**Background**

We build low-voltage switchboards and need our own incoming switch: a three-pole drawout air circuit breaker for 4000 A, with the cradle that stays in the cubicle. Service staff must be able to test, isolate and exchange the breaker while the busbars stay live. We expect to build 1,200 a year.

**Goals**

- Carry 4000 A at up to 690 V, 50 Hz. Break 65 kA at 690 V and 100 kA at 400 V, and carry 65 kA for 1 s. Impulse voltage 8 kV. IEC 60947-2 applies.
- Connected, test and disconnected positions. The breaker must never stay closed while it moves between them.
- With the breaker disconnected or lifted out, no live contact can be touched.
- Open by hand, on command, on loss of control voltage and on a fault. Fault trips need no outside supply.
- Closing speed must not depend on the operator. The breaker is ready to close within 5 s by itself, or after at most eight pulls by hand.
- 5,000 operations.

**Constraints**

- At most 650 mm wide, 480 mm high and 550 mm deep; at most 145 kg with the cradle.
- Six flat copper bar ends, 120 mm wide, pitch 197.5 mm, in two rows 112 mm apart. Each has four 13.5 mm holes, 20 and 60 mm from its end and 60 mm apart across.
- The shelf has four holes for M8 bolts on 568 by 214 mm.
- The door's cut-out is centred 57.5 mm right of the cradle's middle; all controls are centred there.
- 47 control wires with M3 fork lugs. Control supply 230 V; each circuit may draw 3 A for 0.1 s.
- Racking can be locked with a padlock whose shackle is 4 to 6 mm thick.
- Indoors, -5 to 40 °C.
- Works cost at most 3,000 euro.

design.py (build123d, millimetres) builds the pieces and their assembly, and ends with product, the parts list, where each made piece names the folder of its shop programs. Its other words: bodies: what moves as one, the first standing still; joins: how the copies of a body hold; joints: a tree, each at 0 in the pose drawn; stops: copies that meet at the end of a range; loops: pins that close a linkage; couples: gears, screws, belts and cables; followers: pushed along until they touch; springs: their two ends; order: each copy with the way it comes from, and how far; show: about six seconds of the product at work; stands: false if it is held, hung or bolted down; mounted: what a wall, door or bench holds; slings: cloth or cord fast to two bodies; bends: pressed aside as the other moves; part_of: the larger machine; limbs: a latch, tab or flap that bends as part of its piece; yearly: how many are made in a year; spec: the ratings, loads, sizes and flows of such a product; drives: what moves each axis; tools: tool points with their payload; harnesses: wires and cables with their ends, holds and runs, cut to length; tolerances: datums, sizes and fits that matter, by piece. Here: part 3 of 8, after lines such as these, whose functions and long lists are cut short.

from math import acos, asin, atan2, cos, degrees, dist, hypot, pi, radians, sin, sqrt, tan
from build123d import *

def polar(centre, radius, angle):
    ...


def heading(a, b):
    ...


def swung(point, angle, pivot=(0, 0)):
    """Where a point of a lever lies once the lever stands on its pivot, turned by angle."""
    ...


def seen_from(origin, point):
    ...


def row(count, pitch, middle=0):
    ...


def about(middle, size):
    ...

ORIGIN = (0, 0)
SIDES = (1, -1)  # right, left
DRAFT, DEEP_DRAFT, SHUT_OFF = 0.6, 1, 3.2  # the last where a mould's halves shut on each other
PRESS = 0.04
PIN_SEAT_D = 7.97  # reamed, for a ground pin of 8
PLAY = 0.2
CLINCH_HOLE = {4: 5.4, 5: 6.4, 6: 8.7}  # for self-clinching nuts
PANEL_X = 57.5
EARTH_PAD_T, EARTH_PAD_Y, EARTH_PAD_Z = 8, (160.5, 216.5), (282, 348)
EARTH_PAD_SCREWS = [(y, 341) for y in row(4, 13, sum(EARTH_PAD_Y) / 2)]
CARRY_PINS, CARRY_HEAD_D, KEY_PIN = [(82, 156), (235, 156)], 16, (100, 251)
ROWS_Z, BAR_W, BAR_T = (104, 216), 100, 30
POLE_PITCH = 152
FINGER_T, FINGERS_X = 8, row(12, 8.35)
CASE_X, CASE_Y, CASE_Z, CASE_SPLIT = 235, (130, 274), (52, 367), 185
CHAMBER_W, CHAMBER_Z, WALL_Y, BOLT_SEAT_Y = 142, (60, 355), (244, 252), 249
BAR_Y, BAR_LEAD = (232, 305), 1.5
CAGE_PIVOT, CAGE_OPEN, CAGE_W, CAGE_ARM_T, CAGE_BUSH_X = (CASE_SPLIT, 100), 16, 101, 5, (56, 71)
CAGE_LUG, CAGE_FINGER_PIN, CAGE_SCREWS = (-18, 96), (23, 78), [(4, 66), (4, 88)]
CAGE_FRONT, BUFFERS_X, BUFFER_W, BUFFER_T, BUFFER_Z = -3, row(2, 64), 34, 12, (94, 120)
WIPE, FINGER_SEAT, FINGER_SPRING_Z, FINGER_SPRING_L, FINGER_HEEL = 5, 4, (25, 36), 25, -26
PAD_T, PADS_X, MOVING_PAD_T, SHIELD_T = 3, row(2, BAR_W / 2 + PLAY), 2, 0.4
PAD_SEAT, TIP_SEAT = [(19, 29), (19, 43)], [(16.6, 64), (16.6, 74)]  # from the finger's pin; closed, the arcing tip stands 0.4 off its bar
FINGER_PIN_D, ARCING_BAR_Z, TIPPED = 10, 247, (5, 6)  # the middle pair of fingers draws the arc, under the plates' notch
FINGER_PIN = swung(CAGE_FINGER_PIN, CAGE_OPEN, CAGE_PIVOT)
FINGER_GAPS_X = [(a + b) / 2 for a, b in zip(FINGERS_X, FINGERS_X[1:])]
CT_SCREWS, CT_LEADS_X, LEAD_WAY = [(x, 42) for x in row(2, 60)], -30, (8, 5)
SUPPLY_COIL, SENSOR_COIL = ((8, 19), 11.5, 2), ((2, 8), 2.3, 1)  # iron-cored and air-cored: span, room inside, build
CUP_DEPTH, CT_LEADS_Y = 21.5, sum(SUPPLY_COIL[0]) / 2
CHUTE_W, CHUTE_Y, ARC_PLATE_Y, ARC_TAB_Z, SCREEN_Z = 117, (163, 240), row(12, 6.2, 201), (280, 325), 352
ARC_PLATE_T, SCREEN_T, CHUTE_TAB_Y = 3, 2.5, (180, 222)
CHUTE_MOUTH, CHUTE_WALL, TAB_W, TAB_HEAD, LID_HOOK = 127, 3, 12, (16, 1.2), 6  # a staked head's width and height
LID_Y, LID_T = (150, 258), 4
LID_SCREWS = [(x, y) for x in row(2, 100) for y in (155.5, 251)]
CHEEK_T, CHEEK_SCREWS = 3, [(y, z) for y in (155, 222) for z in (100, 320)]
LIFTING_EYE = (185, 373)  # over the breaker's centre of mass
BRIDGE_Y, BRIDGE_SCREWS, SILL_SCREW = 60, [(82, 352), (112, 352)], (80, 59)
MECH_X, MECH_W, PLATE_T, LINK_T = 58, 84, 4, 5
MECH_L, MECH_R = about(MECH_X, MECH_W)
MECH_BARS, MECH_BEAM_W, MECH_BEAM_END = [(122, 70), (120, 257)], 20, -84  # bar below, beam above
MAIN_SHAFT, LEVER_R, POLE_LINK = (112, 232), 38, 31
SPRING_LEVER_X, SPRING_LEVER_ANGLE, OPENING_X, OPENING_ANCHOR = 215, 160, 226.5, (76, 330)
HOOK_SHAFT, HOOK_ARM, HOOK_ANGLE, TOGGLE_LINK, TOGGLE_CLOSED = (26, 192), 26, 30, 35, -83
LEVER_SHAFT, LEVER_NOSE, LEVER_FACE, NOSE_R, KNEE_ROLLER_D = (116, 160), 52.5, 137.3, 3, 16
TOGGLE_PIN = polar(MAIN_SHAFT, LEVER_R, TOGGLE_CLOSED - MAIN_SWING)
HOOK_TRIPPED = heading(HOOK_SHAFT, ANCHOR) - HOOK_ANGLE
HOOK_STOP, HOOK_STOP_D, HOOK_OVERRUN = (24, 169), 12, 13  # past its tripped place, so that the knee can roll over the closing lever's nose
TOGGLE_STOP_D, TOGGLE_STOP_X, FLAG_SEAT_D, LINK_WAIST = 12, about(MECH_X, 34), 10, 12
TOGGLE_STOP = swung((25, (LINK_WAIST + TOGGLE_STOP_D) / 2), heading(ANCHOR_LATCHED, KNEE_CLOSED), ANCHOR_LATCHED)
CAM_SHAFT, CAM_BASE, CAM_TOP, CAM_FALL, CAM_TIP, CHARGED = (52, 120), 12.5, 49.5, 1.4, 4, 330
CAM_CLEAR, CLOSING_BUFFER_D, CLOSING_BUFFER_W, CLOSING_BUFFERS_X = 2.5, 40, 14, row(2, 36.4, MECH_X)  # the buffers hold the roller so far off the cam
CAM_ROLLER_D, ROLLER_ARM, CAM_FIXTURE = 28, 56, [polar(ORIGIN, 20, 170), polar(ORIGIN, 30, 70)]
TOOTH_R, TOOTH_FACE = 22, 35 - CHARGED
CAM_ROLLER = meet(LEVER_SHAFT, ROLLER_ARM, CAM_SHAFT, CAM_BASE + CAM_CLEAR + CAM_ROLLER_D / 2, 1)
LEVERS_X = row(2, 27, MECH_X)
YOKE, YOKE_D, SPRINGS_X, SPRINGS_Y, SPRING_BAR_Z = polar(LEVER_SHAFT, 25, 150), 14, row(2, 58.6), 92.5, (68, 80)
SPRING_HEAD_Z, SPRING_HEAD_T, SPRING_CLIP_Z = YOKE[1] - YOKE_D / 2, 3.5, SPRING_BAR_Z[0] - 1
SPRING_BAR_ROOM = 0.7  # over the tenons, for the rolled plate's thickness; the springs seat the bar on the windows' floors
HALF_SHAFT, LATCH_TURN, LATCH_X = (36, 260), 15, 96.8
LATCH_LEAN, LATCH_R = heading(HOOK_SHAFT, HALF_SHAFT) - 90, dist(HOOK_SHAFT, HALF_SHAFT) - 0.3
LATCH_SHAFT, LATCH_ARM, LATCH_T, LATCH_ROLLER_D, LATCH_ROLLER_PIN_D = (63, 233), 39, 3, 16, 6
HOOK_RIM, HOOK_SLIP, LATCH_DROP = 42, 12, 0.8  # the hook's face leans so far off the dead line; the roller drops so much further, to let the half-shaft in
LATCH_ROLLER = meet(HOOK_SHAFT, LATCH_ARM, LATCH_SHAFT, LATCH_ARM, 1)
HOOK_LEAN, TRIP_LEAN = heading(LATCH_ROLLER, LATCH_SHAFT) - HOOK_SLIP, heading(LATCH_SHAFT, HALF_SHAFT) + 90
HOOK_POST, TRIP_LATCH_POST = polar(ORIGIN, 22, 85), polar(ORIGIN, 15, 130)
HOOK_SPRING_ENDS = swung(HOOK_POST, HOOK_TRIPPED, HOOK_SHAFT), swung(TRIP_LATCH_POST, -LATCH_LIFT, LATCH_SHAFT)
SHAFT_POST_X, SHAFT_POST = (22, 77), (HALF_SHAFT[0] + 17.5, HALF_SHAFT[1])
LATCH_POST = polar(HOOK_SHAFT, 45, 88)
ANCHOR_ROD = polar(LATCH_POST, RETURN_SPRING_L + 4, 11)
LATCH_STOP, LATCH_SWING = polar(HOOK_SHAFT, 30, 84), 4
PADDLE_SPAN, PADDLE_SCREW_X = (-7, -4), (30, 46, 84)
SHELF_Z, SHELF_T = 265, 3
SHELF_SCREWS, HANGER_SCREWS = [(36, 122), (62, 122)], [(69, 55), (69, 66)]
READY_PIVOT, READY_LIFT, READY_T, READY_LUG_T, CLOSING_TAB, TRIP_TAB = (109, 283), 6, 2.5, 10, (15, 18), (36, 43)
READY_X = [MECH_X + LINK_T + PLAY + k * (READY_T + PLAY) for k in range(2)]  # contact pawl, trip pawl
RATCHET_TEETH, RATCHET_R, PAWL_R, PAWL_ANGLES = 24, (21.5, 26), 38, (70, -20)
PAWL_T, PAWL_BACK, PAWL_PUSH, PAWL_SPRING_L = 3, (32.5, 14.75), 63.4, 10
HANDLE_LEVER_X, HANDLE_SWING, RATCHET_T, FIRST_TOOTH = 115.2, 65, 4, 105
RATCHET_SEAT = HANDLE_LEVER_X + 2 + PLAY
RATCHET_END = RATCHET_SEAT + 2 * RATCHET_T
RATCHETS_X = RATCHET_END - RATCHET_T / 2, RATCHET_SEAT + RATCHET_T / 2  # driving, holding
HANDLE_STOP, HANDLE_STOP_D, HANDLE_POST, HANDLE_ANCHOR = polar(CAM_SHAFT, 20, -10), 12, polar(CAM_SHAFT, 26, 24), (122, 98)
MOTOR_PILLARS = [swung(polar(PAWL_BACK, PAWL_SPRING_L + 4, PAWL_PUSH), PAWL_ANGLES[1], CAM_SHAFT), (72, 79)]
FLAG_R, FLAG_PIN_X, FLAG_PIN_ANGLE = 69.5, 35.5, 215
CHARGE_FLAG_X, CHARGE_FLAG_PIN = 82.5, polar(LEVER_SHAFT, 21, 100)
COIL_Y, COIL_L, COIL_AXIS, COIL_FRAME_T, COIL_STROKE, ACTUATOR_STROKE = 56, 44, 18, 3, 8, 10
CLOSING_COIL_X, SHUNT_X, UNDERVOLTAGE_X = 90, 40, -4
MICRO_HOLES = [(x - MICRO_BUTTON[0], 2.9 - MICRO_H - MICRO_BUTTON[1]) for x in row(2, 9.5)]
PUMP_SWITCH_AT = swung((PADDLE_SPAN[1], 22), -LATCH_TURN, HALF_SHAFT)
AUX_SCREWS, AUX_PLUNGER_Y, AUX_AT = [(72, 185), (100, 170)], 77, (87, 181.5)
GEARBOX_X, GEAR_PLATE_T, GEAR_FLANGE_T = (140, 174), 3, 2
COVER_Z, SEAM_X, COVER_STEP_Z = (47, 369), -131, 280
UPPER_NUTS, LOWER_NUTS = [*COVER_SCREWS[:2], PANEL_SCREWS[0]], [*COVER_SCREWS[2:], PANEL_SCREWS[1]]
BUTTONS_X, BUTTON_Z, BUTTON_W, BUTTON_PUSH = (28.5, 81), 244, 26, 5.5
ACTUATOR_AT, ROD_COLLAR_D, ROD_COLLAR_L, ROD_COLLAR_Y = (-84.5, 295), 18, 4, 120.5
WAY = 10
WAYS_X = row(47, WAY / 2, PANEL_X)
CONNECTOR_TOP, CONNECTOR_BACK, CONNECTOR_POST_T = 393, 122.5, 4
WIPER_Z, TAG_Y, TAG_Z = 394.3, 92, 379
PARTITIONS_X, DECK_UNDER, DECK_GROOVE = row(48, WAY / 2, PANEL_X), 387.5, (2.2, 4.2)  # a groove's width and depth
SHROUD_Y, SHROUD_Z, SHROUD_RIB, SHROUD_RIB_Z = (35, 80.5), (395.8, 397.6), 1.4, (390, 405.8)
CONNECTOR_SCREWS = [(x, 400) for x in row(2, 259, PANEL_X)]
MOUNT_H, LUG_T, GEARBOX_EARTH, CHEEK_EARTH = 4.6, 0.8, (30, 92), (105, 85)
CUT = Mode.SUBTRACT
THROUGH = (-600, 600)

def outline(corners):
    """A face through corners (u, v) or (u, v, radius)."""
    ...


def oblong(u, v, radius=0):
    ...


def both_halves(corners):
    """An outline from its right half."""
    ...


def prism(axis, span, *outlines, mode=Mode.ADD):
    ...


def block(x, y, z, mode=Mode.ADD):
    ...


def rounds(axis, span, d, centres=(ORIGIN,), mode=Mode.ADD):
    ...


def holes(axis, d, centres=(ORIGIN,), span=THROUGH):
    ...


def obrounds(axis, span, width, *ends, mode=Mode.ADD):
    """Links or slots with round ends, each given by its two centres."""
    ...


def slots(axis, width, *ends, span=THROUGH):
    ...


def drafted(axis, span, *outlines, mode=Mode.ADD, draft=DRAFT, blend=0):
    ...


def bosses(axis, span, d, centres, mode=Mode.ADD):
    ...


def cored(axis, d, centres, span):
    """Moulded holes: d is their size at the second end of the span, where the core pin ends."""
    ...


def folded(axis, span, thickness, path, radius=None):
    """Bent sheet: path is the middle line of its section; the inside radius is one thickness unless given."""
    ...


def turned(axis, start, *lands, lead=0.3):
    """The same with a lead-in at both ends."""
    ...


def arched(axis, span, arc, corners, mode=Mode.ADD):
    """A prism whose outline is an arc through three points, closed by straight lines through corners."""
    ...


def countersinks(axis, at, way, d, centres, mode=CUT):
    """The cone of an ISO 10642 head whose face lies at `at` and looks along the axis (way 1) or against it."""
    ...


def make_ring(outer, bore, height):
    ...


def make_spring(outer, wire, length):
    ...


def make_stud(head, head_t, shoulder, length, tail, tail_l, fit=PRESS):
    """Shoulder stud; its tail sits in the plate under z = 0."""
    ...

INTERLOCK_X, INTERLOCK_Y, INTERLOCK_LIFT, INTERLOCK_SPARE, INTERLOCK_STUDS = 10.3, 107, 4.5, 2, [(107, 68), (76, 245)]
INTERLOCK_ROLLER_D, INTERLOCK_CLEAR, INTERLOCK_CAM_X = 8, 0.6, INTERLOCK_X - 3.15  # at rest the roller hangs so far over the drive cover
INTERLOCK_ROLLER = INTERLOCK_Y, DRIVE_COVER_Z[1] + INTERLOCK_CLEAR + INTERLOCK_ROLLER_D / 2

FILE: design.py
def make_arc_runner():
    with BuildPart() as runner:
        folded("x", about(0, BAR_W), 2, [(BAR_Y[0] - 1, 224), (BAR_Y[0] - 1, ARCING_BAR_Z + 7), (WALL_Y[0] - 1, 262), (WALL_Y[0] - 1, 345)])
    return runner.part


def make_finger():
    """About its pin, as it stands when closed; heel and spring seats are square to the cage when it is open.
    The heel is long, so that a fault current's push on heel and braid presses the pad shut."""
    lower, upper = (about(z, 7.6) for z in FINGER_SPRING_Z)
    lined = FINGER_SEAT + SHIELD_T
    back = [(lined, 50), (lined, upper[0]), (2, upper[0]), (2, lower[1]), (FINGER_SEAT, lower[1]), (FINGER_SEAT, lower[0]), (2, lower[0]), (2, 18),
            (-9, 9), (-12, -10), (-12, -22)]
    with BuildPart() as finger:
        prism("x", about(0, FINGER_T), [(-8, FINGER_HEEL), (9, FINGER_HEEL), (13.5, -20), (13.5, 8), (PAD_SEAT[0][0], 26), *PAD_SEAT, (TIP_SEAT[0][0], 49), *TIP_SEAT,
                                        (4, 79), (-6, 79), (-6, 70), *[swung(c, WIPE) for c in back]])
        holes("x", FINGER_PIN_D + 0.3)  # loose, so that each finger finds its own seat
    return finger.part


def finger_pad(seat):
    with BuildPart() as pad:
        prism("x", about(0, FINGER_T), [*seat, *[(y + MOVING_PAD_T, z) for y, z in reversed(seat)]])
    return pad.part


def make_moving_pad():
    return finger_pad(PAD_SEAT)


def make_arcing_tip():
    """As the finger rocks, it meets first and parts last, until tip and bar together have burnt off by 1.3."""
    return finger_pad(TIP_SEAT)


def make_spring_shield():
    """A roof that keeps the arc's spatter off the contact springs; a leg lies under each upper spring."""
    leg, eaves = FINGER_SEAT + SHIELD_T / 2, 47.5
    with BuildPart() as shield:
        folded("x", about(0, BAR_W), SHIELD_T, [(leg, FINGER_SPRING_Z[1] - 3.6), (leg, eaves), polar((leg, eaves), 24, 180 - WIPE)], 1)
        prism("y", THROUGH, *[oblong(about(x, 2), (0, eaves - 3)) for x in FINGER_GAPS_X], mode=CUT)
    return shield.part


def make_braid():
    """A tail for each finger, out of one ferrule on the lower bar."""
    lean = CAGE_OPEN - WIPE
    heel = swung((0, FINGER_HEEL), lean, FINGER_PIN)
    with BuildPart() as braid:
        folded("x", about(0, BAR_W), 16, [heel, (heel[0] + (heel[1] - ROWS_Z[0]) * tan(radians(lean)), ROWS_Z[0]), (BAR_Y[0], ROWS_Z[0])], 16)
        prism("z", THROUGH, *[oblong(about(x, 0.6), (0, BAR_Y[0] - 8)) for x in FINGER_GAPS_X], mode=CUT)
    return braid.part


def make_cage_block():
    floor = CAGE_FINGER_PIN[0] + FINGER_SEAT - FINGER_SPRING_L
    with BuildPart() as cage:
        rounds("x", about(0, 6), 17, [CAGE_LUG])
        prism("x", about(0, 6), [(-2, 70), (-2, 116), polar(CAGE_LUG, 8, 125), polar(CAGE_LUG, 8, 225)])
        drafted("y", (-2, -30), oblong(about(0, LINK_T + 0.3), (60, 120)), mode=Mode.INTERSECT)  # the links' lug
        prism("x", about(0, CAGE_W), [(CAGE_FRONT, 58.7, 2), (11, 58.5), (11, 124), (CAGE_FRONT, 123.8, 2)])
        holes("x", 8.1, [CAGE_LUG])
        cored("y", 7.1, [(x, CAGE_FINGER_PIN[1] + z) for x in FINGERS_X for z in FINGER_SPRING_Z], (11, floor))
        for s in SIDES:
            cored("x", 3.35, CAGE_SCREWS, (s * CAGE_W / 2, s * (CAGE_W / 2 - 15)))
    return cage.part


def make_cage_arm():
    """The 840 N between the phases in a 65 kA fault bend the pair sideways with 130 MPa."""
    with BuildPart() as arm:
        prism("x", about(0, CAGE_ARM_T), [(-8, -8, 7), (8, -8, 7), (10, 48), (32, 68, 7), (32, 86, 7), (12, 98, 3), (-5, 98, 3)])
        holes("x", 8, [ORIGIN, CAGE_FINGER_PIN])
        holes("x", 4.5, CAGE_SCREWS)
    return arm.part


def plain_pin(d, length):
    with BuildPart() as pin:
        turned("x", -length / 2, (d, length / 2), lead=0.4)
    return pin.part


def make_cage_pivot():
    return plain_pin(8 + PRESS, 130)


def make_cage_bush():
    """Blind, so that it insulates the pivot from the next pole."""
    with BuildPart() as bush:
        turned("z", CAGE_BUSH_X[0], (14, CAGE_BUSH_X[1]))
        holes("z", 8.2, span=(0, 65.2))
    return bush.part


def make_finger_pin():
    """Hardened: a 65 kA fault bends it with 590 MPa."""
    with BuildPart() as pin:
        turned("x", -CAGE_W / 2 - CAGE_ARM_T, (8 + PRESS, -CAGE_W / 2), (FINGER_PIN_D, CAGE_W / 2), (8 + PRESS, CAGE_W / 2 + CAGE_ARM_T))
    return pin.part


def link(length, width, bore):
    with BuildPart() as bar:
        obrounds("x", about(0, LINK_T), width, (ORIGIN, (length, 0)))
        holes("x", bore, [ORIGIN, (length, 0)])
    return bar.part


def make_pole_link():
    return link(POLE_LINK, 18, 8.1)


def clevis_pin(grip, d=8):
    """Headed pin with a groove for an E-clip."""
    with BuildPart() as pin:
        turned("x", -grip / 2 - 1.5, (12, -grip / 2), (d, grip / 2), (6, grip / 2 + 0.75), (8, grip / 2 + 2.2))
    return pin.part


LINK_GRIP, KNEE_GRIP = 3 * LINK_T + 3 * PLAY, 32.8


def make_link_pin():
    return clevis_pin(LINK_GRIP)


def round_bar(room):
    """The outline that stands `room` off a transformer's window, which is 1 over the bar."""
    return oblong(about(0, BAR_W + 1 + 2 * room), about(0, BAR_T + 1 + 2 * room), 1 + room)


def cup_room():
    floor = SENSOR_COIL[0][0]
    with BuildPart() as room:
        drafted("y", (CUP_DEPTH, floor), round_bar(18.2), blend=0.4)
        drafted("y", (floor, CUP_DEPTH), round_bar(2.2), mode=CUT)
    return room.part


def make_transformer_cup():
    """Its floor covers the live heads of the bar's screws, and is one wall of 2 with the tube round the bar."""
    with BuildPart() as cup:
        drafted("y", (0, CUP_DEPTH), round_bar(20))
        obrounds("y", (0, 3), 12, *[((x, z - 10), (x, z)) for x, z in CT_SCREWS])
        add(cup_room(), mode=CUT)
        drafted("y", (0, CUP_DEPTH), round_bar(0.2), mode=CUT)
        holes("y", 3.8, CT_SCREWS)
        drafted("y", (CUP_DEPTH, CT_LEADS_Y - 4), oblong(about(CT_LEADS_X, LEAD_WAY[0]), (-40, -30)), mode=CUT)  # the leads leave here
    return cup.part


def make_transformer_potting():
    """Fills the cup to its rim, 2.5 over the windings."""
    with BuildPart() as potting:
        add(cup_room())
        block(THROUGH, (0, SENSOR_COIL[0][1]), THROUGH, CUT)
        add(ring_core(*SUPPLY_COIL[:2], 0), mode=CUT)
        slots("z", 2, [(x, CT_LEADS_Y) for x in row(2, 5, CT_LEADS_X)], span=(-40, -30))  # where the leads lie in it
    return potting.part


def ring_core(span, eye, build):
    """The ring that lies so deep inside a winding."""
    with BuildPart() as core:
        prism("y", (span[0] + build, span[1] - build), round_bar(17.5 - build))
        prism("y", THROUGH, round_bar(eye + build), mode=CUT)
    return core.part


def toroid(span, eye, build):
    with BuildPart() as winding:
        add(ring_core(span, eye, 0))
        add(ring_core(span, eye, build), mode=CUT)
        holes("z", 3, [(CT_LEADS_X, sum(span) / 2)], (-40, -25))  # the turns part where the leads come out
    return winding.part


def make_transformer_core():
    """So slim that it saturates early in each half wave: the winding carries pulses of 0.5 ms, 0.4 A in the mean, not the bar's ampere-turns."""
    return ring_core(*SUPPLY_COIL)


def make_transformer_winding():
    return toroid(*SUPPLY_COIL)


def make_sensor_former():
    return ring_core(*SENSOR_COIL)


def make_sensor_winding():
    return toroid(*SENSOR_COIL)


def staked_tabs(places, head):
    """The corners, along a plate's right edge, of tabs that pass through the chute's cheek and are spread outside it."""
    edge, out, (wide, high) = CHUTE_W / 2, CHUTE_W / 2 + CHUTE_WALL, head
    half = [(edge, TAB_W / 2), *[(out, TAB_W / 2), (out, wide / 2)] * (wide > TAB_W), (out + high, wide / 2)]
    return [(x, at - s * reach) for at in places for s in SIDES for x, reach in half[::s]]


def make_arc_plate(head=TAB_HEAD):
    edge = CHUTE_W / 2
    with BuildPart() as plate:
        prism("y", about(0, ARC_PLATE_T), both_halves([(2, 304), (4, 288), (50, 262), (edge, 262), *staked_tabs(ARC_TAB_Z, head), (edge, 342)]))
    return plate.part


def make_chute_screen(head=TAB_HEAD):
    with BuildPart() as screen:
        prism("z", (0, SCREEN_T), both_halves([(CHUTE_W / 2, CHUTE_Y[0]), *staked_tabs(CHUTE_TAB_Y, head), (CHUTE_W / 2, CHUTE_Y[1])]))
        prism("z", THROUGH, *[oblong(about(x, 2), about(y, 30)) for x in row(19, 6) for y in row(2, 35, sum(CHUTE_Y) / 2)], mode=CUT)
    return screen.part


def make_chute_cheek():
    """Its slots take the tabs with play. Two hooks reach through the lid, which is slid under them."""
    top, slot = CASE_Z[1], TAB_W + 1.4
    with BuildPart() as cheek:
        prism("x", about(0, CHUTE_WALL), oblong(CHUTE_Y, (258, top)), *[oblong((y - 8, y + 8 + LID_HOOK), (top - 1, top + LID_T + 3.4)) for y in CHUTE_TAB_Y])
        holes("x", 3.2, [(y - 8 - 1.6, top) for y in CHUTE_TAB_Y])  # the cutter's run-out beside each hook
        slots("x", LID_T, *[[(y + reach, top + LID_T / 2) for reach in (8, 20)] for y in CHUTE_TAB_Y])
        prism("x", THROUGH, *[oblong(about(y, ARC_PLATE_T + PLAY), about(z, slot), 1.1) for y in ARC_PLATE_Y for z in ARC_TAB_Z],
              *[oblong(about(y, slot), about(SCREEN_Z + SCREEN_T / 2, SCREEN_T + PLAY), 1.1) for y in CHUTE_TAB_Y], mode=CUT)
    return cheek.part


def make_chute_lid():
    with BuildPart() as lid:
        prism("z", (0, LID_T), oblong(about(0, POLE_PITCH - 0.5), LID_Y, 2))
        slots("z", 6, *[((x, CHUTE_Y[0] + 8), (x, CHUTE_Y[1] - 8)) for x in row(10, 11)])
        slots("z", CHUTE_WALL, *[((x, y - 8 - LID_HOOK), (x, y + 8)) for x in row(2, CHUTE_W + CHUTE_WALL) for y in CHUTE_TAB_Y])
        holes("z", 4.5, LID_SCREWS)
    return lid.part


def make_cheek():
    with BuildPart() as cheek:
        prism("x", about(0, CHEEK_T), oblong((BRIDGE_Y + 5, CASE_Y[1]), CASE_Z, 3))
        obrounds("x", about(0, CHEEK_T), 28, (LIFTING_EYE, (LIFTING_EYE[0], CHAMBER_Z[1])))
        holes("x", 16, [LIFTING_EYE])
        holes("x", 5.2, CHEEK_SCREWS)
        holes("x", 5.5, [*BRIDGE_SCREWS, SILL_SCREW])
        holes("x", 8, [*CARRY_PINS, KEY_PIN, OPENING_ANCHOR])
        holes("x", 22, [MAIN_SHAFT])
        holes("x", 4, [*AUX_SCREWS, CHEEK_EARTH])
        holes("x", 5, EARTH_PAD_SCREWS)
    return cheek.part


def make_earth_pad():
    """Screwed on to bright zinc; it stands so high that the free earth leaf clears the cheek's screws."""
    with BuildPart() as pad:
        prism("x", about(0, EARTH_PAD_T), oblong(EARTH_PAD_Y, EARTH_PAD_Z))
        chamfer(pad.edges().filter_by(Axis.Z).group_by(Axis.Y)[-1], 2)
        holes("x", 5.5, EARTH_PAD_SCREWS)
    return pad.part


def make_carrying_pin():
    with BuildPart() as pin:
        turned("z", -CHEEK_T, (8, 0), (14, 7.8), (10, 12))
    return pin.part


def make_headed_carrying_pin():
    """Its head lies outside the rail, so that the drawn-out rails can't spread."""
    with BuildPart() as pin:
        turned("z", -CHEEK_T, (8, 0), (14, 7.8), (10, 12.2), (CARRY_HEAD_D, 15.2))
        chamfer(pin.edges().filter_by_position(Axis.Z, 12.1, 12.3).sort_by(SortBy.RADIUS)[-1], 1)
    return pin.part


def make_key_pin():
    with BuildPart() as pin:
        turned("z", -CHEEK_T, (8 + PRESS, 0), (10, 12))
    return pin.part


def make_bridge():
    """Ties the cheeks; carries the cover's upper screws and the connector's posts."""
    top, edge, face = CASE_Z[1] - 1.25, CASE_X - 1.25, (BRIDGE_Y, BRIDGE_Y + 2.5)
    with BuildPart() as bridge:
        folded("x", about(0, 2 * CASE_X - 16), 2.5, [(BRIDGE_Y + 1.25, 331), (BRIDGE_Y + 1.25, top), (CASE_Y[0] - 1, top)])
        prism("y", face, oblong(about(0, 481), (331, 346), 2))
        folded("y", (72, 120), 2.5, [(-edge, 345), (-edge, top), (edge, top), (edge, 345)])
        prism("z", (358, 370), oblong(about(PANEL_X, 244), (78, 110), 4), mode=CUT)  # the control wires pass here
        holes("y", CLINCH_HOLE[5], UPPER_NUTS, face)
        holes("x", CLINCH_HOLE[5], BRIDGE_SCREWS)
    return bridge.part


def make_connector_post():
    mid, foot, (_, screw) = BRIDGE_Y + CONNECTOR_POST_T / 2, CASE_Z[1] + CONNECTOR_POST_T / 2, CONNECTOR_SCREWS[0]
    with BuildPart() as post:
        folded("x", about(0, 10), CONNECTOR_POST_T, [(mid, screw + 4.5), (mid, foot), (85, foot)])
        holes("y", 4, [(0, screw)])
    return post.part


def make_sill():
    edge = CASE_X - 1.25
    with BuildPart() as sill:
        folded("z", about(SILL_SCREW[1], 14), 2.5, [(-edge, 90), (-edge, BRIDGE_Y + 1.25), (edge, BRIDGE_Y + 1.25), (edge, 90)])
        holes("y", CLINCH_HOLE[5], LOWER_NUTS)
        holes("x", CLINCH_HOLE[5], [SILL_SCREW])
    return sill.part


BLADE_SLOTS = [oblong(about(x, 1.2), (68, 106 - PRESS)) for x in WAYS_X]


def make_connector():
    """The breaker's half of the control terminals. Grooves over the deck and fins under it give 10 mm of creepage between the blades."""
    front, top, width, back = 46, CONNECTOR_TOP, 247, CONNECTOR_BACK
    groove = both_halves([(DECK_GROOVE[0] / 2, BRIDGE_Y - 3), (DECK_GROOVE[0] / 2, back - 2.5), (2.1, back), (2.1, back + 1)])
    fin = both_halves([(SHROUD_RIB / 2 + PLAY, front + 1), (SHROUD_RIB / 2, BRIDGE_Y + 1), (SHROUD_RIB / 2, 112)])
    with BuildPart() as body:
        prism("x", about(PANEL_X, width), [(front, 374.2), (BRIDGE_Y, 374), (BRIDGE_Y, 376.3), (48.5, 376.5), (48.5, DECK_UNDER - PLAY), (BRIDGE_Y, DECK_UNDER),
                                           (back, DECK_UNDER), (back, top), (front, top)])
        drafted("z", (DECK_UNDER, DECK_UNDER - 3.5), *[[(x + dx, y) for dx, y in fin] for x in PARTITIONS_X])
        drafted("z", (top, top - DECK_GROOVE[1]), *[[(x + dx, y) for dx, y in groove] for x in PARTITIONS_X], mode=CUT)
        drafted("y", (BRIDGE_Y, 48), *[oblong(about(x, 2), (COVER_Z[1] + 0.5, 375)) for x in row(25, WAY, PANEL_X)])
        for x, z in CONNECTOR_SCREWS:
            drafted("y", (BRIDGE_Y, front), [(x - 6.8, 373.8), (x + 6.8, 373.8), (x + 6.8, 405.5, 3), (x - 6.8, 405.5, 3)])
            drafted("y", (front, BRIDGE_Y - 2.5), *[oblong(about(x + dx, 4.2), (375.5, 385)) for dx in row(2, 5.6)], mode=CUT)
            bosses("y", (front, BRIDGE_Y - 2.5), 9, [(x, 391)], CUT)
        cored("y", 4.3, CONNECTOR_SCREWS, (front, BRIDGE_Y))
        prism("z", (DECK_UNDER, top), *BLADE_SLOTS, mode=CUT)
    return body.part


def make_connector_blade():
    """Its top edge is the wiping face, two barbs click in clear of the deck's underside, and its tag takes a wire"""
    (front, rear), top, barb, foot = about(TAG_Y, 2.8), CONNECTOR_TOP, DECK_UNDER - PLAY, DECK_UNDER - 2
    with BuildPart() as blade:
        prism("x", about(0, 1.2), [(65, top), (68, top), (68, barb), (67.7, barb), (68.3, foot), (front, foot), (front, TAG_Z), (rear, TAG_Z), (rear, foot),
                                   (105.7, foot), (106.3, barb), (106, barb), (106, top), (110, top), (106, WIPER_Z), (66, WIPER_Z)])
    return blade.part


# Main shaft and mechanism: flat pieces lie about x = 0, with their pivot on the origin
def make_main_shaft():
    with BuildPart() as shaft:
        turned("x", -241, (15.95, -224.8), (20, 224.8), (15.95, 241))
        holes("y", 3.97, [(FLAG_PIN_X, 0)], (2, 10))
    return shaft.part


def make_main_lever():
    with BuildPart() as lever:
        rounds("x", about(0, LINK_T), 30)
        obrounds("x", about(0, LINK_T), 18, (ORIGIN, (LEVER_R, 0)))
        holes("x", 20)
        holes("x", 8.1, [(LEVER_R, 0)])
    return lever.part


def anchor_post(tail, length, neck):
    """Pressed in under z = 0, with a neck for an opening spring's hook."""
    with BuildPart() as post:
        turned("z", -CHEEK_T, (tail + PRESS, 0), (8, neck - 1.2), (6, neck + 1.2), (8, length))
    return post.part


def make_cheek_post():
    return anchor_post(8, 23, CASE_X - OPENING_X)


def make_lever_post():
    return anchor_post(8.1, 16.5, OPENING_X - SPRING_LEVER_X - LINK_T / 2)


def mechanism_plate():
    with BuildPart() as plate:
        prism("x", about(0, PLATE_T), [(19, 100, 5), (40, 71.5, 5), (62, 71.5), (72, 60), (CASE_Y[0], 60), (CASE_Y[0], SHELF_Z), (48, SHELF_Z), (46, 272, 3),
                                       (26, 272, 3), (14.5, 225, 5), (14.5, 188), (19, 183), (19, 177), (15, 173), (15, 164), (19, 159)])
        slots("x", 20.1, (MAIN_SHAFT, (150, MAIN_SHAFT[1])))
        holes("x", 22, [CAM_SHAFT])
        holes("x", 14, [TOGGLE_PIN])  # the toggle's last pin goes in here
        holes("x", 10.1, [LEVER_SHAFT])
        block(THROUGH, about(SPRINGS_Y, 16.1), (SPRING_BAR_Z[0], SPRING_BAR_Z[1] + SPRING_BAR_ROOM), CUT)
        holes("x", 10, [HOOK_SHAFT, HOOK_STOP])
        holes("x", FLAG_SEAT_D, [TOGGLE_STOP])
        holes("x", 8.1, [LATCH_SHAFT])
        holes("x", 6.6, MECH_BARS)
        holes("x", 4, [ANCHOR_ROD])
    return plate.part


def make_left_mechanism_plate():
    with BuildPart() as plate:
        add(mechanism_plate())
        holes("x", 12.1, [HALF_SHAFT])
        block(THROUGH, about(MECH_BARS[1][0], MECH_BEAM_W), about(MECH_BARS[1][1], 16), CUT)
        holes("x", 6, INTERLOCK_STUDS)
    return plate.part


def make_right_mechanism_plate():
    with BuildPart() as plate:
        add(mechanism_plate())
        holes("x", 8.1, [HALF_SHAFT])
        holes("x", 8, [*MOTOR_PILLARS, polar(CAM_SHAFT, PAWL_R, PAWL_ANGLES[1])])
        holes("x", 10, [HANDLE_STOP])
        holes("x", 4, [HANDLE_ANCHOR, LATCH_STOP])
        ear = [(PUMP_SWITCH_AT[0] - v, PUMP_SWITCH_AT[1] + u) for u, v in MICRO_HOLES]  # for the anti-pumping switch
        prism("x", about(0, PLATE_T), [(41.5, SHELF_Z), (49.7, SHELF_Z), (49.7, 294, 2), (41.5, 294, 2)])
        holes("x", 2, ear)
    return plate.part

def make_mechanism_bar():
    with BuildPart() as bar:
        block((MECH_L, MECH_R), about(0, 16), about(0, 16))
        for span in ((MECH_L, MECH_L + 12), (MECH_R - 12, MECH_R)):
            holes("x", 6, span=span)
        holes("y", 6, [(POLE_PITCH / 2, 0)])
    return bar.part


def make_mechanism_beam():
    """Bolted to both walls between the poles, so that the left plate's 5 kN in a fault fall between two bolts: 175 MPa."""
    with BuildPart() as beam:
        block((MECH_BEAM_END, MECH_R), about(0, MECH_BEAM_W), about(0, 16))
        holes("x", 6, span=(MECH_R - 12, MECH_R))
        holes("x", 8, span=(MECH_BEAM_END, MECH_BEAM_END + PLATE_T + 0.3))
        holes("y", 6, [(x, 0) for x in row(2, POLE_PITCH)])
        holes("z", 4, [(x, y - MECH_BARS[1][0]) for x, y in SHELF_SCREWS])
    return beam.part


def make_cam_shaft():
    with BuildPart() as shaft:
        turned("x", 3, (15.95, RATCHET_END), (11.9, RATCHET_END + 1.4), (15.95, GEARBOX_X[1]), lead=0.5)  # groove for DIN 6799 12
        block((RATCHET_SEAT, GEARBOX_X[1]), THROUGH, (6, 10), CUT)  # flat for the ratchets and the motor
    return shaft.part


def make_cam():
    """Rises evenly to its peak, then falls a little, so that the springs drive it against the closing latch."""
    start, peak = 24, 324
    rise = [polar(ORIGIN, CAM_BASE + (CAM_TOP - CAM_BASE) * k / 24, CAM_TIP - start - (peak - start) * k / 24) for k in range(25)]
    tip, root = polar(ORIGIN, CAM_TOP - CAM_FALL, CAM_TIP), polar(ORIGIN, CAM_BASE, CAM_TIP + 63)
    with BuildPart() as cam:
        with BuildSketch(Plane.YZ):
            with BuildLine():
                for k in range(0, 24, 2):
                    ThreePointArc(*rise[k:k + 3])
                ThreePointArc(rise[-1], polar(ORIGIN, CAM_TOP - CAM_FALL / 2, CAM_TIP + (360 - peak) / 2), tip)
                Polyline(tip, (33, root[1]), root)
                ThreePointArc(root, polar(ORIGIN, CAM_BASE, CAM_TIP), rise[0])
            make_face()
            fillet(vertices().sort_by_distance(root)[0], 5)
            Circle(8, mode=CUT)
        extrude(amount=5, both=True)
        holes("x", 6, CAM_FIXTURE)
    return cam.part


def make_closing_buffer():
    """Snaps over the cam shaft. The two take the 8 J that a closing leaves over in 2.2 mm, so that the roller never strikes the cam."""
    with BuildPart() as buffer:
        rounds("x", about(0, CLOSING_BUFFER_W), CLOSING_BUFFER_D)
        holes("x", 16)
        prism("x", THROUGH, [(0, -6), (0, 6), (-CLOSING_BUFFER_D, 12), (-CLOSING_BUFFER_D, -12)], mode=CUT)
    return buffer.part


def make_stop_tooth():
    with BuildPart() as tooth:
        rounds("x", about(0, 6), 26)
        prism("x", about(0, 6), [ORIGIN, polar(ORIGIN, 12.5, TOOTH_FACE - 55), polar(ORIGIN, TOOTH_R, TOOTH_FACE - 6), polar(ORIGIN, TOOTH_R, TOOTH_FACE)])
        holes("x", 16)
    return tooth.part


def make_closing_lever():
    roller, yoke, flag_pin = (seen_from(LEVER_SHAFT, p) for p in (CAM_ROLLER, YOKE, CHARGE_FLAG_PIN))
    span = about(0, LINK_T)
    with BuildPart() as lever:
        arched("x", span, [polar(ORIGIN, LEVER_NOSE, LEVER_FACE + a) for a in (0, 14, 28)], [(-22, -6), (-8, -8), ORIGIN])
        fillet(lever.edges().filter_by(Axis.X).sort_by(Axis.Z)[-1], NOSE_R)
        obrounds("x", span, 19, (ORIGIN, roller))
        foot = [polar(CAM_SHAFT, CLOSING_BUFFER_D / 2 + out, angle) for out, angle in ((-2, 18), (-2, -50), (5, -50), (16, -15), (24, 18))]
        prism("x", span, [seen_from(LEVER_SHAFT, corner) for corner in foot])  # lands on the buffer
        holes("x", CLOSING_BUFFER_D, [seen_from(LEVER_SHAFT, CAM_SHAFT)])
        obrounds("x", span, 21, (ORIGIN, yoke))
        obrounds("x", span, 10, (ORIGIN, flag_pin))
        rounds("x", span, 22)
        holes("x", 12)
        holes("x", YOKE_D, [yoke])
        holes("x", PIN_SEAT_D, [roller])
        holes("x", 4, [flag_pin])
    return lever.part


def make_lever_shaft():
    inner, outer = MECH_W / 2 - PLAY, MECH_W / 2 + PLATE_T
    collar = (LEVERS_X[1] - LEVERS_X[0] - LINK_T) / 2
    seat = collar + LINK_T
    with BuildPart() as shaft:
        turned("x", -outer, (10, -inner), (11.9, -seat), (12 + PRESS, -collar), (16, collar), (12 + PRESS, seat), (11.9, inner), (10, outer))
    return shaft.part


def make_roller_pin():
    return plain_pin(8, LEVERS_X[1] - LEVERS_X[0] + LINK_T)  # h5, the raceway of two HK0810


def make_cam_roller():
    return make_ring(CAM_ROLLER_D, 11.99, 21.6)  # N6, the seat of two HK0810


def make_needle_bearing():
    with BuildPart() as bearing:
        add(make_ring(12, 8.6, 10))
        holes("z", 11, span=(0.5, 9.5))
        rounds("z", (0.5, 9.5), 1.4, [polar(ORIGIN, 4.71, 24 * k) for k in range(15)])
    return bearing.part


def make_spring_yoke():
    return plain_pin(YOKE_D + PRESS, 76)


def make_spring_rod():
    """A clip under the bar cages its spring, so that the pack goes in and comes out with no load on the plates."""
    groove = SPRING_CLIP_Z - SPRING_HEAD_Z
    with BuildPart() as rod:
        turned("z", groove - 3, (9.92, groove - 1.05), (8, groove), (9.92, -60), (14, -SPRING_HEAD_T), (24, 0))
    return rod.part


def make_spring_bar():
    """Seats the closing springs and guides their rods; its tenons lie in both plates, and its waist clears the cam."""
    with BuildPart() as bar:
        prism("z", SPRING_BAR_Z, oblong(about(0, MECH_W + 2 * PLATE_T), about(0, 16)), *[oblong(about(x, 28), about(0, 24), 1) for x in row(2, MECH_W - 28)])
        holes("z", 10, [(x, 0) for x in SPRINGS_X])
    return bar.part


def make_hook_shaft():
    """Hardened: the closed toggle bends it with 180 MPa, a 65 kA fault with 560."""
    with BuildPart() as shaft:
        turned("x", MECH_L - PLATE_T, (10 + PRESS, MECH_L), (14, MECH_X - LINK_T / 2 - PLAY), (11.95, LATCH_X - 3 - PLAY), (9.95, MECH_R + PLATE_T))
    return shaft.part


def make_hook_stop():
    with BuildPart() as stop:
        turned("x", MECH_L - PLATE_T, (10 + PRESS, MECH_L), (HOOK_STOP_D, MECH_R - PLAY), (9.95, MECH_R + PLATE_T))
    return stop.part


def make_hook_spacer():
    return make_ring(14, 12, LATCH_X - 3 - MECH_X - LINK_T / 2 - 2 * PLAY)


def make_hook():
    """Anchors the toggle while the trip latch's roller lies before its face; tripped, the roller rides on its rim. Drawn latched."""
    span, anchor = about(0, LINK_T), polar(ORIGIN, HOOK_ARM, HOOK_ANGLE)
    reach, off = dist(HOOK_SHAFT, HOOK_STOP), (HOOK_STOP_D + 11) / 2
    tail = polar(ORIGIN, sqrt(reach**2 - off**2), heading(HOOK_SHAFT, HOOK_STOP) - degrees(asin(off / reach)) - HOOK_TRIPPED - HOOK_OVERRUN)
    roller, face, floor = seen_from(HOOK_SHAFT, LATCH_ROLLER), LATCH_ROLLER_D / 2, -LATCH_ROLLER_D / 2 - LATCH_DROP
    with BuildPart() as hook:
        arched("x", span, [polar(ORIGIN, HOOK_RIM, angle) for angle in (44, 70, 96)], [(-9, 4), ORIGIN, anchor])
        prism("x", THROUGH, [(*swung(corner, HOOK_LEAN, roller), 2) for corner in oblong((-20, face), (floor, 20))], mode=CUT)
        fillet(hook.edges().filter_by(Axis.X).sort_by(Axis.Z)[-1], 1.5)
        obrounds("x", span, 17, (ORIGIN, anchor))
        obrounds("x", span, 11, (ORIGIN, tail))  # meets the hook stop
        rounds("x", span, 22)
        fillet([min(hook.edges().filter_by(Axis.X), key=lambda edge: edge.distance_to((0, *corner))) for corner in ((-7, -8), (-11, 2), (26, 21))], 1.5)
        holes("x", 12)
        holes("x", 8.1, [anchor])
        holes("x", 4, [HOOK_POST])
    return hook.part


def make_latch_cheek():
    span, roller = about(0, LATCH_T), seen_from(LATCH_SHAFT, LATCH_ROLLER)
    with BuildPart() as cheek:
        obrounds("x", span, 11.5, (ORIGIN, roller))
        rounds("x", span, 21)
        holes("x", 12)
        holes("x", LATCH_ROLLER_PIN_D, [roller])
    return cheek.part


def make_trip_latch():
    """The second stage: its finger bears on the trip half-shaft with a fifth of the hook's force, 100 N at rest and 300 N at the peak of a 65 kA fault.
    With friction 0.2 the shaft then asks 0.65 N m, of the actuator's 1.0. Drawn latched."""
    span, roller, lean = about(0, LATCH_T), seen_from(LATCH_SHAFT, LATCH_ROLLER), TRIP_LEAN - 180
    inner = dist(LATCH_SHAFT, HALF_SHAFT) + 1
    corner = swung((-6.1, sqrt(inner**2 - 6.1**2)), lean)
    first, last = heading(ORIGIN, corner), heading(ORIGIN, roller) % 360
    with BuildPart() as latch:
        add(make_latch_cheek())
        arched("x", span, [polar(ORIGIN, inner, angle) for angle in (last, (first + last) / 2, first)],
               [swung((-6.1, inner + 5), lean), polar(ORIGIN, inner + 11, (first + last) / 2), polar(roller, 5.5, last)])
        obrounds("x", span, 11, (polar(ORIGIN, 12, heading(ORIGIN, TRIP_LATCH_POST)), TRIP_LATCH_POST))
        holes("x", LATCH_ROLLER_PIN_D, [roller])
        holes("x", 4, [TRIP_LATCH_POST])
    return latch.part


def make_latch_shaft():
    inner, outer, collar = MECH_W / 2 - PLAY, MECH_W / 2 + PLATE_T, LINK_T / 2 + PLAY
    seat = collar + LATCH_T
    with BuildPart() as shaft:
        turned("x", -outer, (8, -inner), (11.9, -seat), (12 + PRESS, -collar), (14, collar), (12 + PRESS, seat), (11.9, inner), (8, outer))
    return shaft.part


def make_latch_roller():
    return make_ring(LATCH_ROLLER_D, LATCH_ROLLER_PIN_D + 0.1, LINK_T)


def make_latch_roller_pin():
    return plain_pin(LATCH_ROLLER_PIN_D + PRESS / 2, LINK_T + 2 * (PLAY + LATCH_T))


def make_hook_spring():
    return make_spring(5, 0.6, dist(*HOOK_SPRING_ENDS) - 4)


def make_closing_latch():
    """Its toe holds the stop tooth while the closing half-shaft holds its top."""
    span, stop = about(0, 6), seen_from(HOOK_SHAFT, LATCH_STOP)
    toe = [seen_from(HOOK_SHAFT, polar(CAM_SHAFT, r, a)) for r, a in ((30, 85), (23.5, 56), (18.5, 41.5), (26, 30.5), (31, 48), (40, 76))]
    corner = swung((6.1, sqrt(LATCH_R**2 - 6.1**2)), LATCH_LEAN)
    rim = [swung(corner, -angle) for angle in (7, 3.5, 0)]  # passes under the half-shaft's flat
    with BuildPart() as latch:
        arched("x", span, rim, [swung((6.1, 60), LATCH_LEAN), (-4, 49), (-7, 0), (8, -2), (14, 35)])
        prism("x", span, [(-6, -4), *toe, (7, 3)])
        rounds("x", span, 19)
        holes("x", 10)
        holes("x", 4, [seen_from(HOOK_SHAFT, LATCH_POST)])
        slots("x", 4.3, (swung(stop, -0.2), swung(stop, 0.2 - LATCH_SWING)))
    return latch.part


def make_front_toggle_link():
    """Its waist lets the knee pass between the toggle stop and a discharged closing lever with 1.4 mm to spare."""
    span, eyes = about(0, LINK_T), [ORIGIN, (TOGGLE_LINK, 0)]
    with BuildPart() as bar:
        obrounds("x", span, LINK_WAIST, eyes)
        rounds("x", span, 16, eyes)
        fillet([edge for edge in bar.edges().filter_by(Axis.X) if abs(edge.center().Z) > 1], 3)
        holes("x", 8, eyes)
    return bar.part


def make_rear_toggle_link():
    return link(TOGGLE_LINK, 16, 8.1)


def make_anchor_pin():
    return plain_pin(8 + PRESS, 3 * LINK_T + 2 * PLAY)


def make_knee_pin():
    return clevis_pin(KNEE_GRIP, 8 + PRESS)


def make_knee_roller():
    return make_ring(KNEE_ROLLER_D, 8.1, 8.4)


def make_toggle_stop():
    """Stops the toggle past its centre; both flags turn on its ends."""
    with BuildPart() as pin:
        turned("x", MECH_L - PLATE_T, (FLAG_SEAT_D + PRESS, TOGGLE_STOP_X[0]), (TOGGLE_STOP_D, TOGGLE_STOP_X[1]), (FLAG_SEAT_D - 0.05, MECH_R + PLATE_T))
    return pin.part


def make_anchor_rod():
    return plain_pin(4 + PRESS / 2, MECH_W + 2 * PLATE_T)


def half_shaft(start, lands, notch, seat, screws, posts, lean, turn):
    with BuildPart() as shaft:
        turned("x", start, *lands)
        prism("x", notch, [swung(c, lean - turn) for c in oblong((-8, 8), (-8, 0))], mode=CUT)
        prism("x", seat, [swung(c, -turn) for c in oblong((-8, -4), (-8, 8))], mode=CUT)
        with Locations(*[Pos(x, 0, 0) * Rot(90 - turn, 0, 0) for x in screws]):
            Cylinder(2, 14, mode=CUT)
        holes("y", 4, [(x, 0) for x in posts])
    return shaft.part


TRIP_FLATS, CLOSING_FLATS = ((51, 57.5), (MECH_L + PLAY, 51)), ((93, MECH_R), (79.5, 92))  # latch notch, paddle seat


def make_trip_shaft():
    """Drawn released."""
    return half_shaft(6, [(12, 63.8), (8, 68.8)], *TRIP_FLATS, PADDLE_SCREW_X[:2], (INTERLOCK_X - 0.5, SHAFT_POST_X[0]), TRIP_LEAN, 0)


def make_closing_shaft():
    """Drawn latched."""
    return half_shaft(69.2, [(8, 74.2), (12, MECH_R - 0.1), (8, MECH_R + PLATE_T)], *CLOSING_FLATS, PADDLE_SCREW_X[2:], SHAFT_POST_X[1:], LATCH_LEAN, LATCH_TURN)


def make_trip_paddle():
    """The open button pushes its foot; two releases, the trip actuator and the reset button's collar push its arm; its tab lifts the trip pawl."""
    (low, high), end = TRIP_TAB, ACTUATOR_AT[0] - 5
    with BuildPart() as paddle:
        prism("y", PADDLE_SPAN, [(24, -22, 2), (33, -22, 2), (33, -6), (50.8, -6, 2), (50.8, low), (70, low, 2), (70, high, 2), (43, high, 2), (43, 29),
                                 (-13, 29), (-20, 36), (-52, 36), (-54, 34), (-72, 34), (-74, 36), (end, 36, 2), (end, 25, 2), (-30, 25), (-19, 14), (25, 14), (25, 6),
                                 (MECH_L + 0.4, 6), (MECH_L + 0.4, -6), (24, -6)])
        holes("y", 4.5, [(x, 0) for x in PADDLE_SCREW_X[:2]])
    return paddle.part


def make_closing_paddle():
    """Only at rest does its right arm press the anti-pumping switch, which lets the motor run."""
    low, high = CLOSING_TAB
    with BuildPart() as paddle:
        prism("y", PADDLE_SPAN, [(77, -22, 2), (86, -22, 2), (91.8, -6), (91.8, 14), (95, 17), (110, 17, 1), (110, 22, 1), (95, 22), (95, 29, 2), (79.7, 29, 2),
                                 (79.7, high), (60, high, 1), (60, low, 1), (68.5, low), (79.7, low - 6), (79.7, -8), (77, -10)])
        holes("y", 4.5, [(PADDLE_SCREW_X[2], 0)])
    return paddle.part


def ready_pawl(arm, width):
    """Its weight hooks it over the closing paddle's tab, so that the springs can't be fired with no contacts to close. An arm lifts it."""
    (y, _), (_, z) = [seen_from(READY_PIVOT, swung((PADDLE_SPAN[0], edge), -LATCH_TURN, HALF_SHAFT)) for edge in CLOSING_TAB]
    span, face, tip, undercut = about(0, READY_T), y - 1, z - 5.5, 0.6
    with BuildPart() as pawl:
        rounds("x", span, 16)
        prism("x", span, [(0, 3), (face - 7, 3, 3), (face - 7, tip), (face + undercut, tip), (face, z), (0, z)])
        obrounds("x", span, width, arm)
        holes("x", 8.1)
    return pawl.part


def make_contact_pawl():
    """The main shaft's toggle lever lifts it while the contacts are open."""
    foot = swung((24, -12), heading(MAIN_SHAFT, TOGGLE_PIN), MAIN_SHAFT)
    return ready_pawl(((-29, -1), swung(seen_from(READY_PIVOT, foot), READY_LIFT)), 6)


def make_trip_pawl():
    """The trip paddle lifts it while nothing holds the breaker tripped."""
    corner = swung((PADDLE_SPAN[1], TRIP_TAB[1]), -LATCH_TURN, HALF_SHAFT)
    middle = polar(swung(seen_from(READY_PIVOT, corner), READY_LIFT), 2.5, 50)
    return ready_pawl((polar(middle, 9, 140), polar(middle, 22, -40)), 5)


def make_pawl_lug():
    foot = SHELF_Z + SHELF_T - READY_PIVOT[1]
    with BuildPart() as lug:
        prism("x", (0, READY_LUG_T), [(-8, foot), (12, foot), (8, 8, 6), (-8, 8, 6)])
        holes("x", 8.1)
    return lug.part


def make_shaft_hanger():
    """The middle bearing of both half-shafts."""
    with BuildPart() as hanger:
        prism("x", about(0, 10), [(28, 251, 4), (72, 251, 4), (72, SHELF_Z), (48, SHELF_Z), (44, 268), (28, 268, 4)])
        holes("x", 8.1, [HALF_SHAFT])
        holes("z", 4, [(0, y) for _, y in HANGER_SCREWS])
    return hanger.part


def coil_screws(x, y=COIL_Y):
    return [(x + dx, y + COIL_L / 2) for dx in row(2, 34)]


def make_coil_shelf():
    with BuildPart() as shelf:
        prism("z", (0, SHELF_T), oblong((-27, 113), (50, CASE_Y[0] - 0.5), 3))
        slots("z", 5.4, ((SHAFT_POST_X[1], 45), (SHAFT_POST_X[1], 57)))
        slots("z", READY_T + 0.7, ((READY_X[0], 77), (READY_X[0], 88)))  # guides the contact pawl
        holes("z", 4.5, SHELF_SCREWS + HANGER_SCREWS)
        countersinks("z", SHELF_T, 1, 4, HANGER_SCREWS)
        holes("z", 3, [p for x in (CLOSING_COIL_X, SHUNT_X, UNDERVOLTAGE_X) for p in coil_screws(x)])
    return shelf.part


def make_interlock_slide():
    """Its roller rides on the cradle's interlock cam, and its tip lifts a pin of the trip half-shaft, which lets go after 3.2 mm."""
    span, top, (front, rear) = about(0, 3), HALF_SHAFT[1] - 6.8, about(INTERLOCK_Y, 15)
    (y, z), foot = INTERLOCK_ROLLER, INTERLOCK_ROLLER_D - 0.6
    with BuildPart() as slide:
        prism("x", span, [(y - foot / 2, z), (y + foot / 2, z), (rear, z + 7, 3), (rear, 76, 5), (82, 116, 10), (82, 222), (84, 230), (84, 253, 5), (68, 253, 3), (66, 248, 2),
                          (52.5, 248, 1), (52.5, top), (49.5, top), (46, 240, 3), (68, 228, 5), (68, 108, 10), (front, 72, 5), (front, z + 7, 3)])
        rounds("x", span, foot, [INTERLOCK_ROLLER])
        holes("x", 3, [INTERLOCK_ROLLER])
        slots("x", 8.2, *[((y, z - 0.1), (y, z + 0.1 - INTERLOCK_LIFT - INTERLOCK_SPARE)) for y, z in INTERLOCK_STUDS])
    return slide.part


def make_interlock_roller():
    return make_ring(INTERLOCK_ROLLER_D, 4.1, 3)


def make_interlock_axle():
    return make_stud(6, 1.2, 4, 3.3, 3, 3, PRESS / 2)


def flag(hub, arm, face, tail):
    """An indicator: a curved face behind the cover's window, on an arm whose tail is pressed down."""
    slope, middle = tan(radians(DRAFT)), arm[0]
    section = [(x, FLAG_R - 1.1 + s * (1.1 - abs(x - middle) * slope)) for s in SIDES for x in (face[0], middle, face[1])[::s]]
    with BuildPart() as sector:
        for end in face:
            drafted("x", (middle, end), [swung(corner, 200) for corner in oblong((FLAG_R - 10, FLAG_R + 5), about(0, 32))])
    with BuildPart() as lever:
        with BuildSketch():
            add(outline(section))
        revolve(axis=Axis.X)
        add(sector.part, mode=Mode.INTERSECT)
        for end in hub:
            bosses("x", (middle, end), FLAG_SEAT_D + 4.4, [ORIGIN])
        obrounds("x", arm, 6, (ORIGIN, polar(ORIGIN, FLAG_R - 3.5, 190)))
        obrounds("x", arm, 4, (ORIGIN, tail))
        for end in hub:
            cored("x", FLAG_SEAT_D + 0.15, [ORIGIN], (end, middle))
    return lever.part


def tail_under(pin, length):
    """The end of a flag's tail that touches the underside of a 4 mm pin."""
    return polar(ORIGIN, length, heading(TOGGLE_STOP, pin) - degrees(asin(4 / dist(TOGGLE_STOP, pin))))


CONTACT_TAIL, SPRING_TAIL = tail_under(polar(MAIN_SHAFT, 20, FLAG_PIN_ANGLE), 38), tail_under(CHARGE_FLAG_PIN, 54)


def make_contact_flag():
    return flag((MECH_L + PLAY, TOGGLE_STOP_X[0] - PLAY), about(FLAG_PIN_X, 3), about(BUTTONS_X[0], 28), CONTACT_TAIL)


def make_spring_flag():
    return flag((TOGGLE_STOP_X[1] + PLAY, MECH_R - PLAY), about(CHARGE_FLAG_X, 3), about(BUTTONS_X[1], 28), SPRING_TAIL)


def make_flag_pin():
    """Round-nosed pin in the main shaft."""
    with BuildPart() as pin:
        rounds("y", (2, 22), 4)
        fillet(pin.edges().sort_by(Axis.Y)[-1], 1.9)
        chamfer(pin.edges().sort_by(Axis.Y)[0], 0.3)
    return pin.part


def flatted_bore(play=0):
    """Slides on the cam shaft's end, and is keyed by its flat."""
    radius, flat = 8 + play, 6.02 + play
    half = sqrt(radius**2 - flat**2)
    arched("x", THROUGH, [(half, flat), (0, -radius), (-half, flat)], [], CUT)


def ratchet_teeth(angles):
    prism("x", about(0, RATCHET_T), [c for angle in angles for c in ((*polar(ORIGIN, RATCHET_R[0], angle), 0.5), polar(ORIGIN, RATCHET_R[1], angle))])


def make_ratchet():
    with BuildPart() as ratchet:
        ratchet_teeth(range(0, 360, 360 // RATCHET_TEETH))
        flatted_bore()
    return ratchet.part


def make_drive_ratchet():
    """Its last tooth carries the cam over the peak; then the pawl rides on a plain land, so that the handle can't force the closing latch."""
    pitch, last = 360 // RATCHET_TEETH, FIRST_TOOTH + HANDLE_SWING - CHARGED + 5
    start, end = FIRST_TOOTH + pitch, last + 360 - pitch
    with BuildPart() as ratchet:
        ratchet_teeth([last, *reversed(range(start, last + pitch, -pitch))])
        arched("x", about(0, RATCHET_T), [polar(ORIGIN, RATCHET_R[1], angle) for angle in (start, (start + end) / 2, end)], [polar(ORIGIN, RATCHET_R[0], last), ORIGIN])
        flatted_bore()
    return ratchet.part


def make_pawl():
    """The ratchet's centre lies PAWL_R toward -y."""
    corners = [(18.75, 12.9), (22.4, 15.45), (27, 17.5), (38, 12), (44.5, 2.5), (38, 0), (31, 0), (29, 7.5), (24.9, 9.5), (18.9, 11.8)]
    with BuildPart() as pawl:
        prism("x", about(0, PAWL_T), [seen_from((PAWL_R, 0), c) for c in corners])
        prism("x", about(0, PAWL_T), [swung(c, PAWL_PUSH, seen_from((PAWL_R, 0), PAWL_BACK)) for c in oblong((-1, 2.5), about(0, 2.6))])  # the spring sits on this tongue
        rounds("x", about(0, PAWL_T), 14.5)
        holes("x", 8.1)
    return pawl.part


def pawl_post(reach):
    """Pressed in under z = 0; the pawl's middle lies so far out."""
    seat, clip = about(reach, PAWL_T + 2 * PLAY)
    with BuildPart() as post:
        turned("z", -PLATE_T, (8 + PRESS, 0), (10, seat), (8, clip), (6, clip + 0.75), (8, clip + 2.2))
    return post.part


def make_drive_pawl_stud():
    return pawl_post(RATCHETS_X[0] - HANDLE_LEVER_X - 2)


def make_holding_pawl_post():
    return pawl_post(RATCHETS_X[1] - MECH_R - PLATE_T)


def make_handle_stop():
    with BuildPart() as stop:
        turned("z", -PLATE_T, (10, 0), (HANDLE_STOP_D, HANDLE_LEVER_X + 2 - PLAY - MECH_R - PLATE_T))
    return stop.part
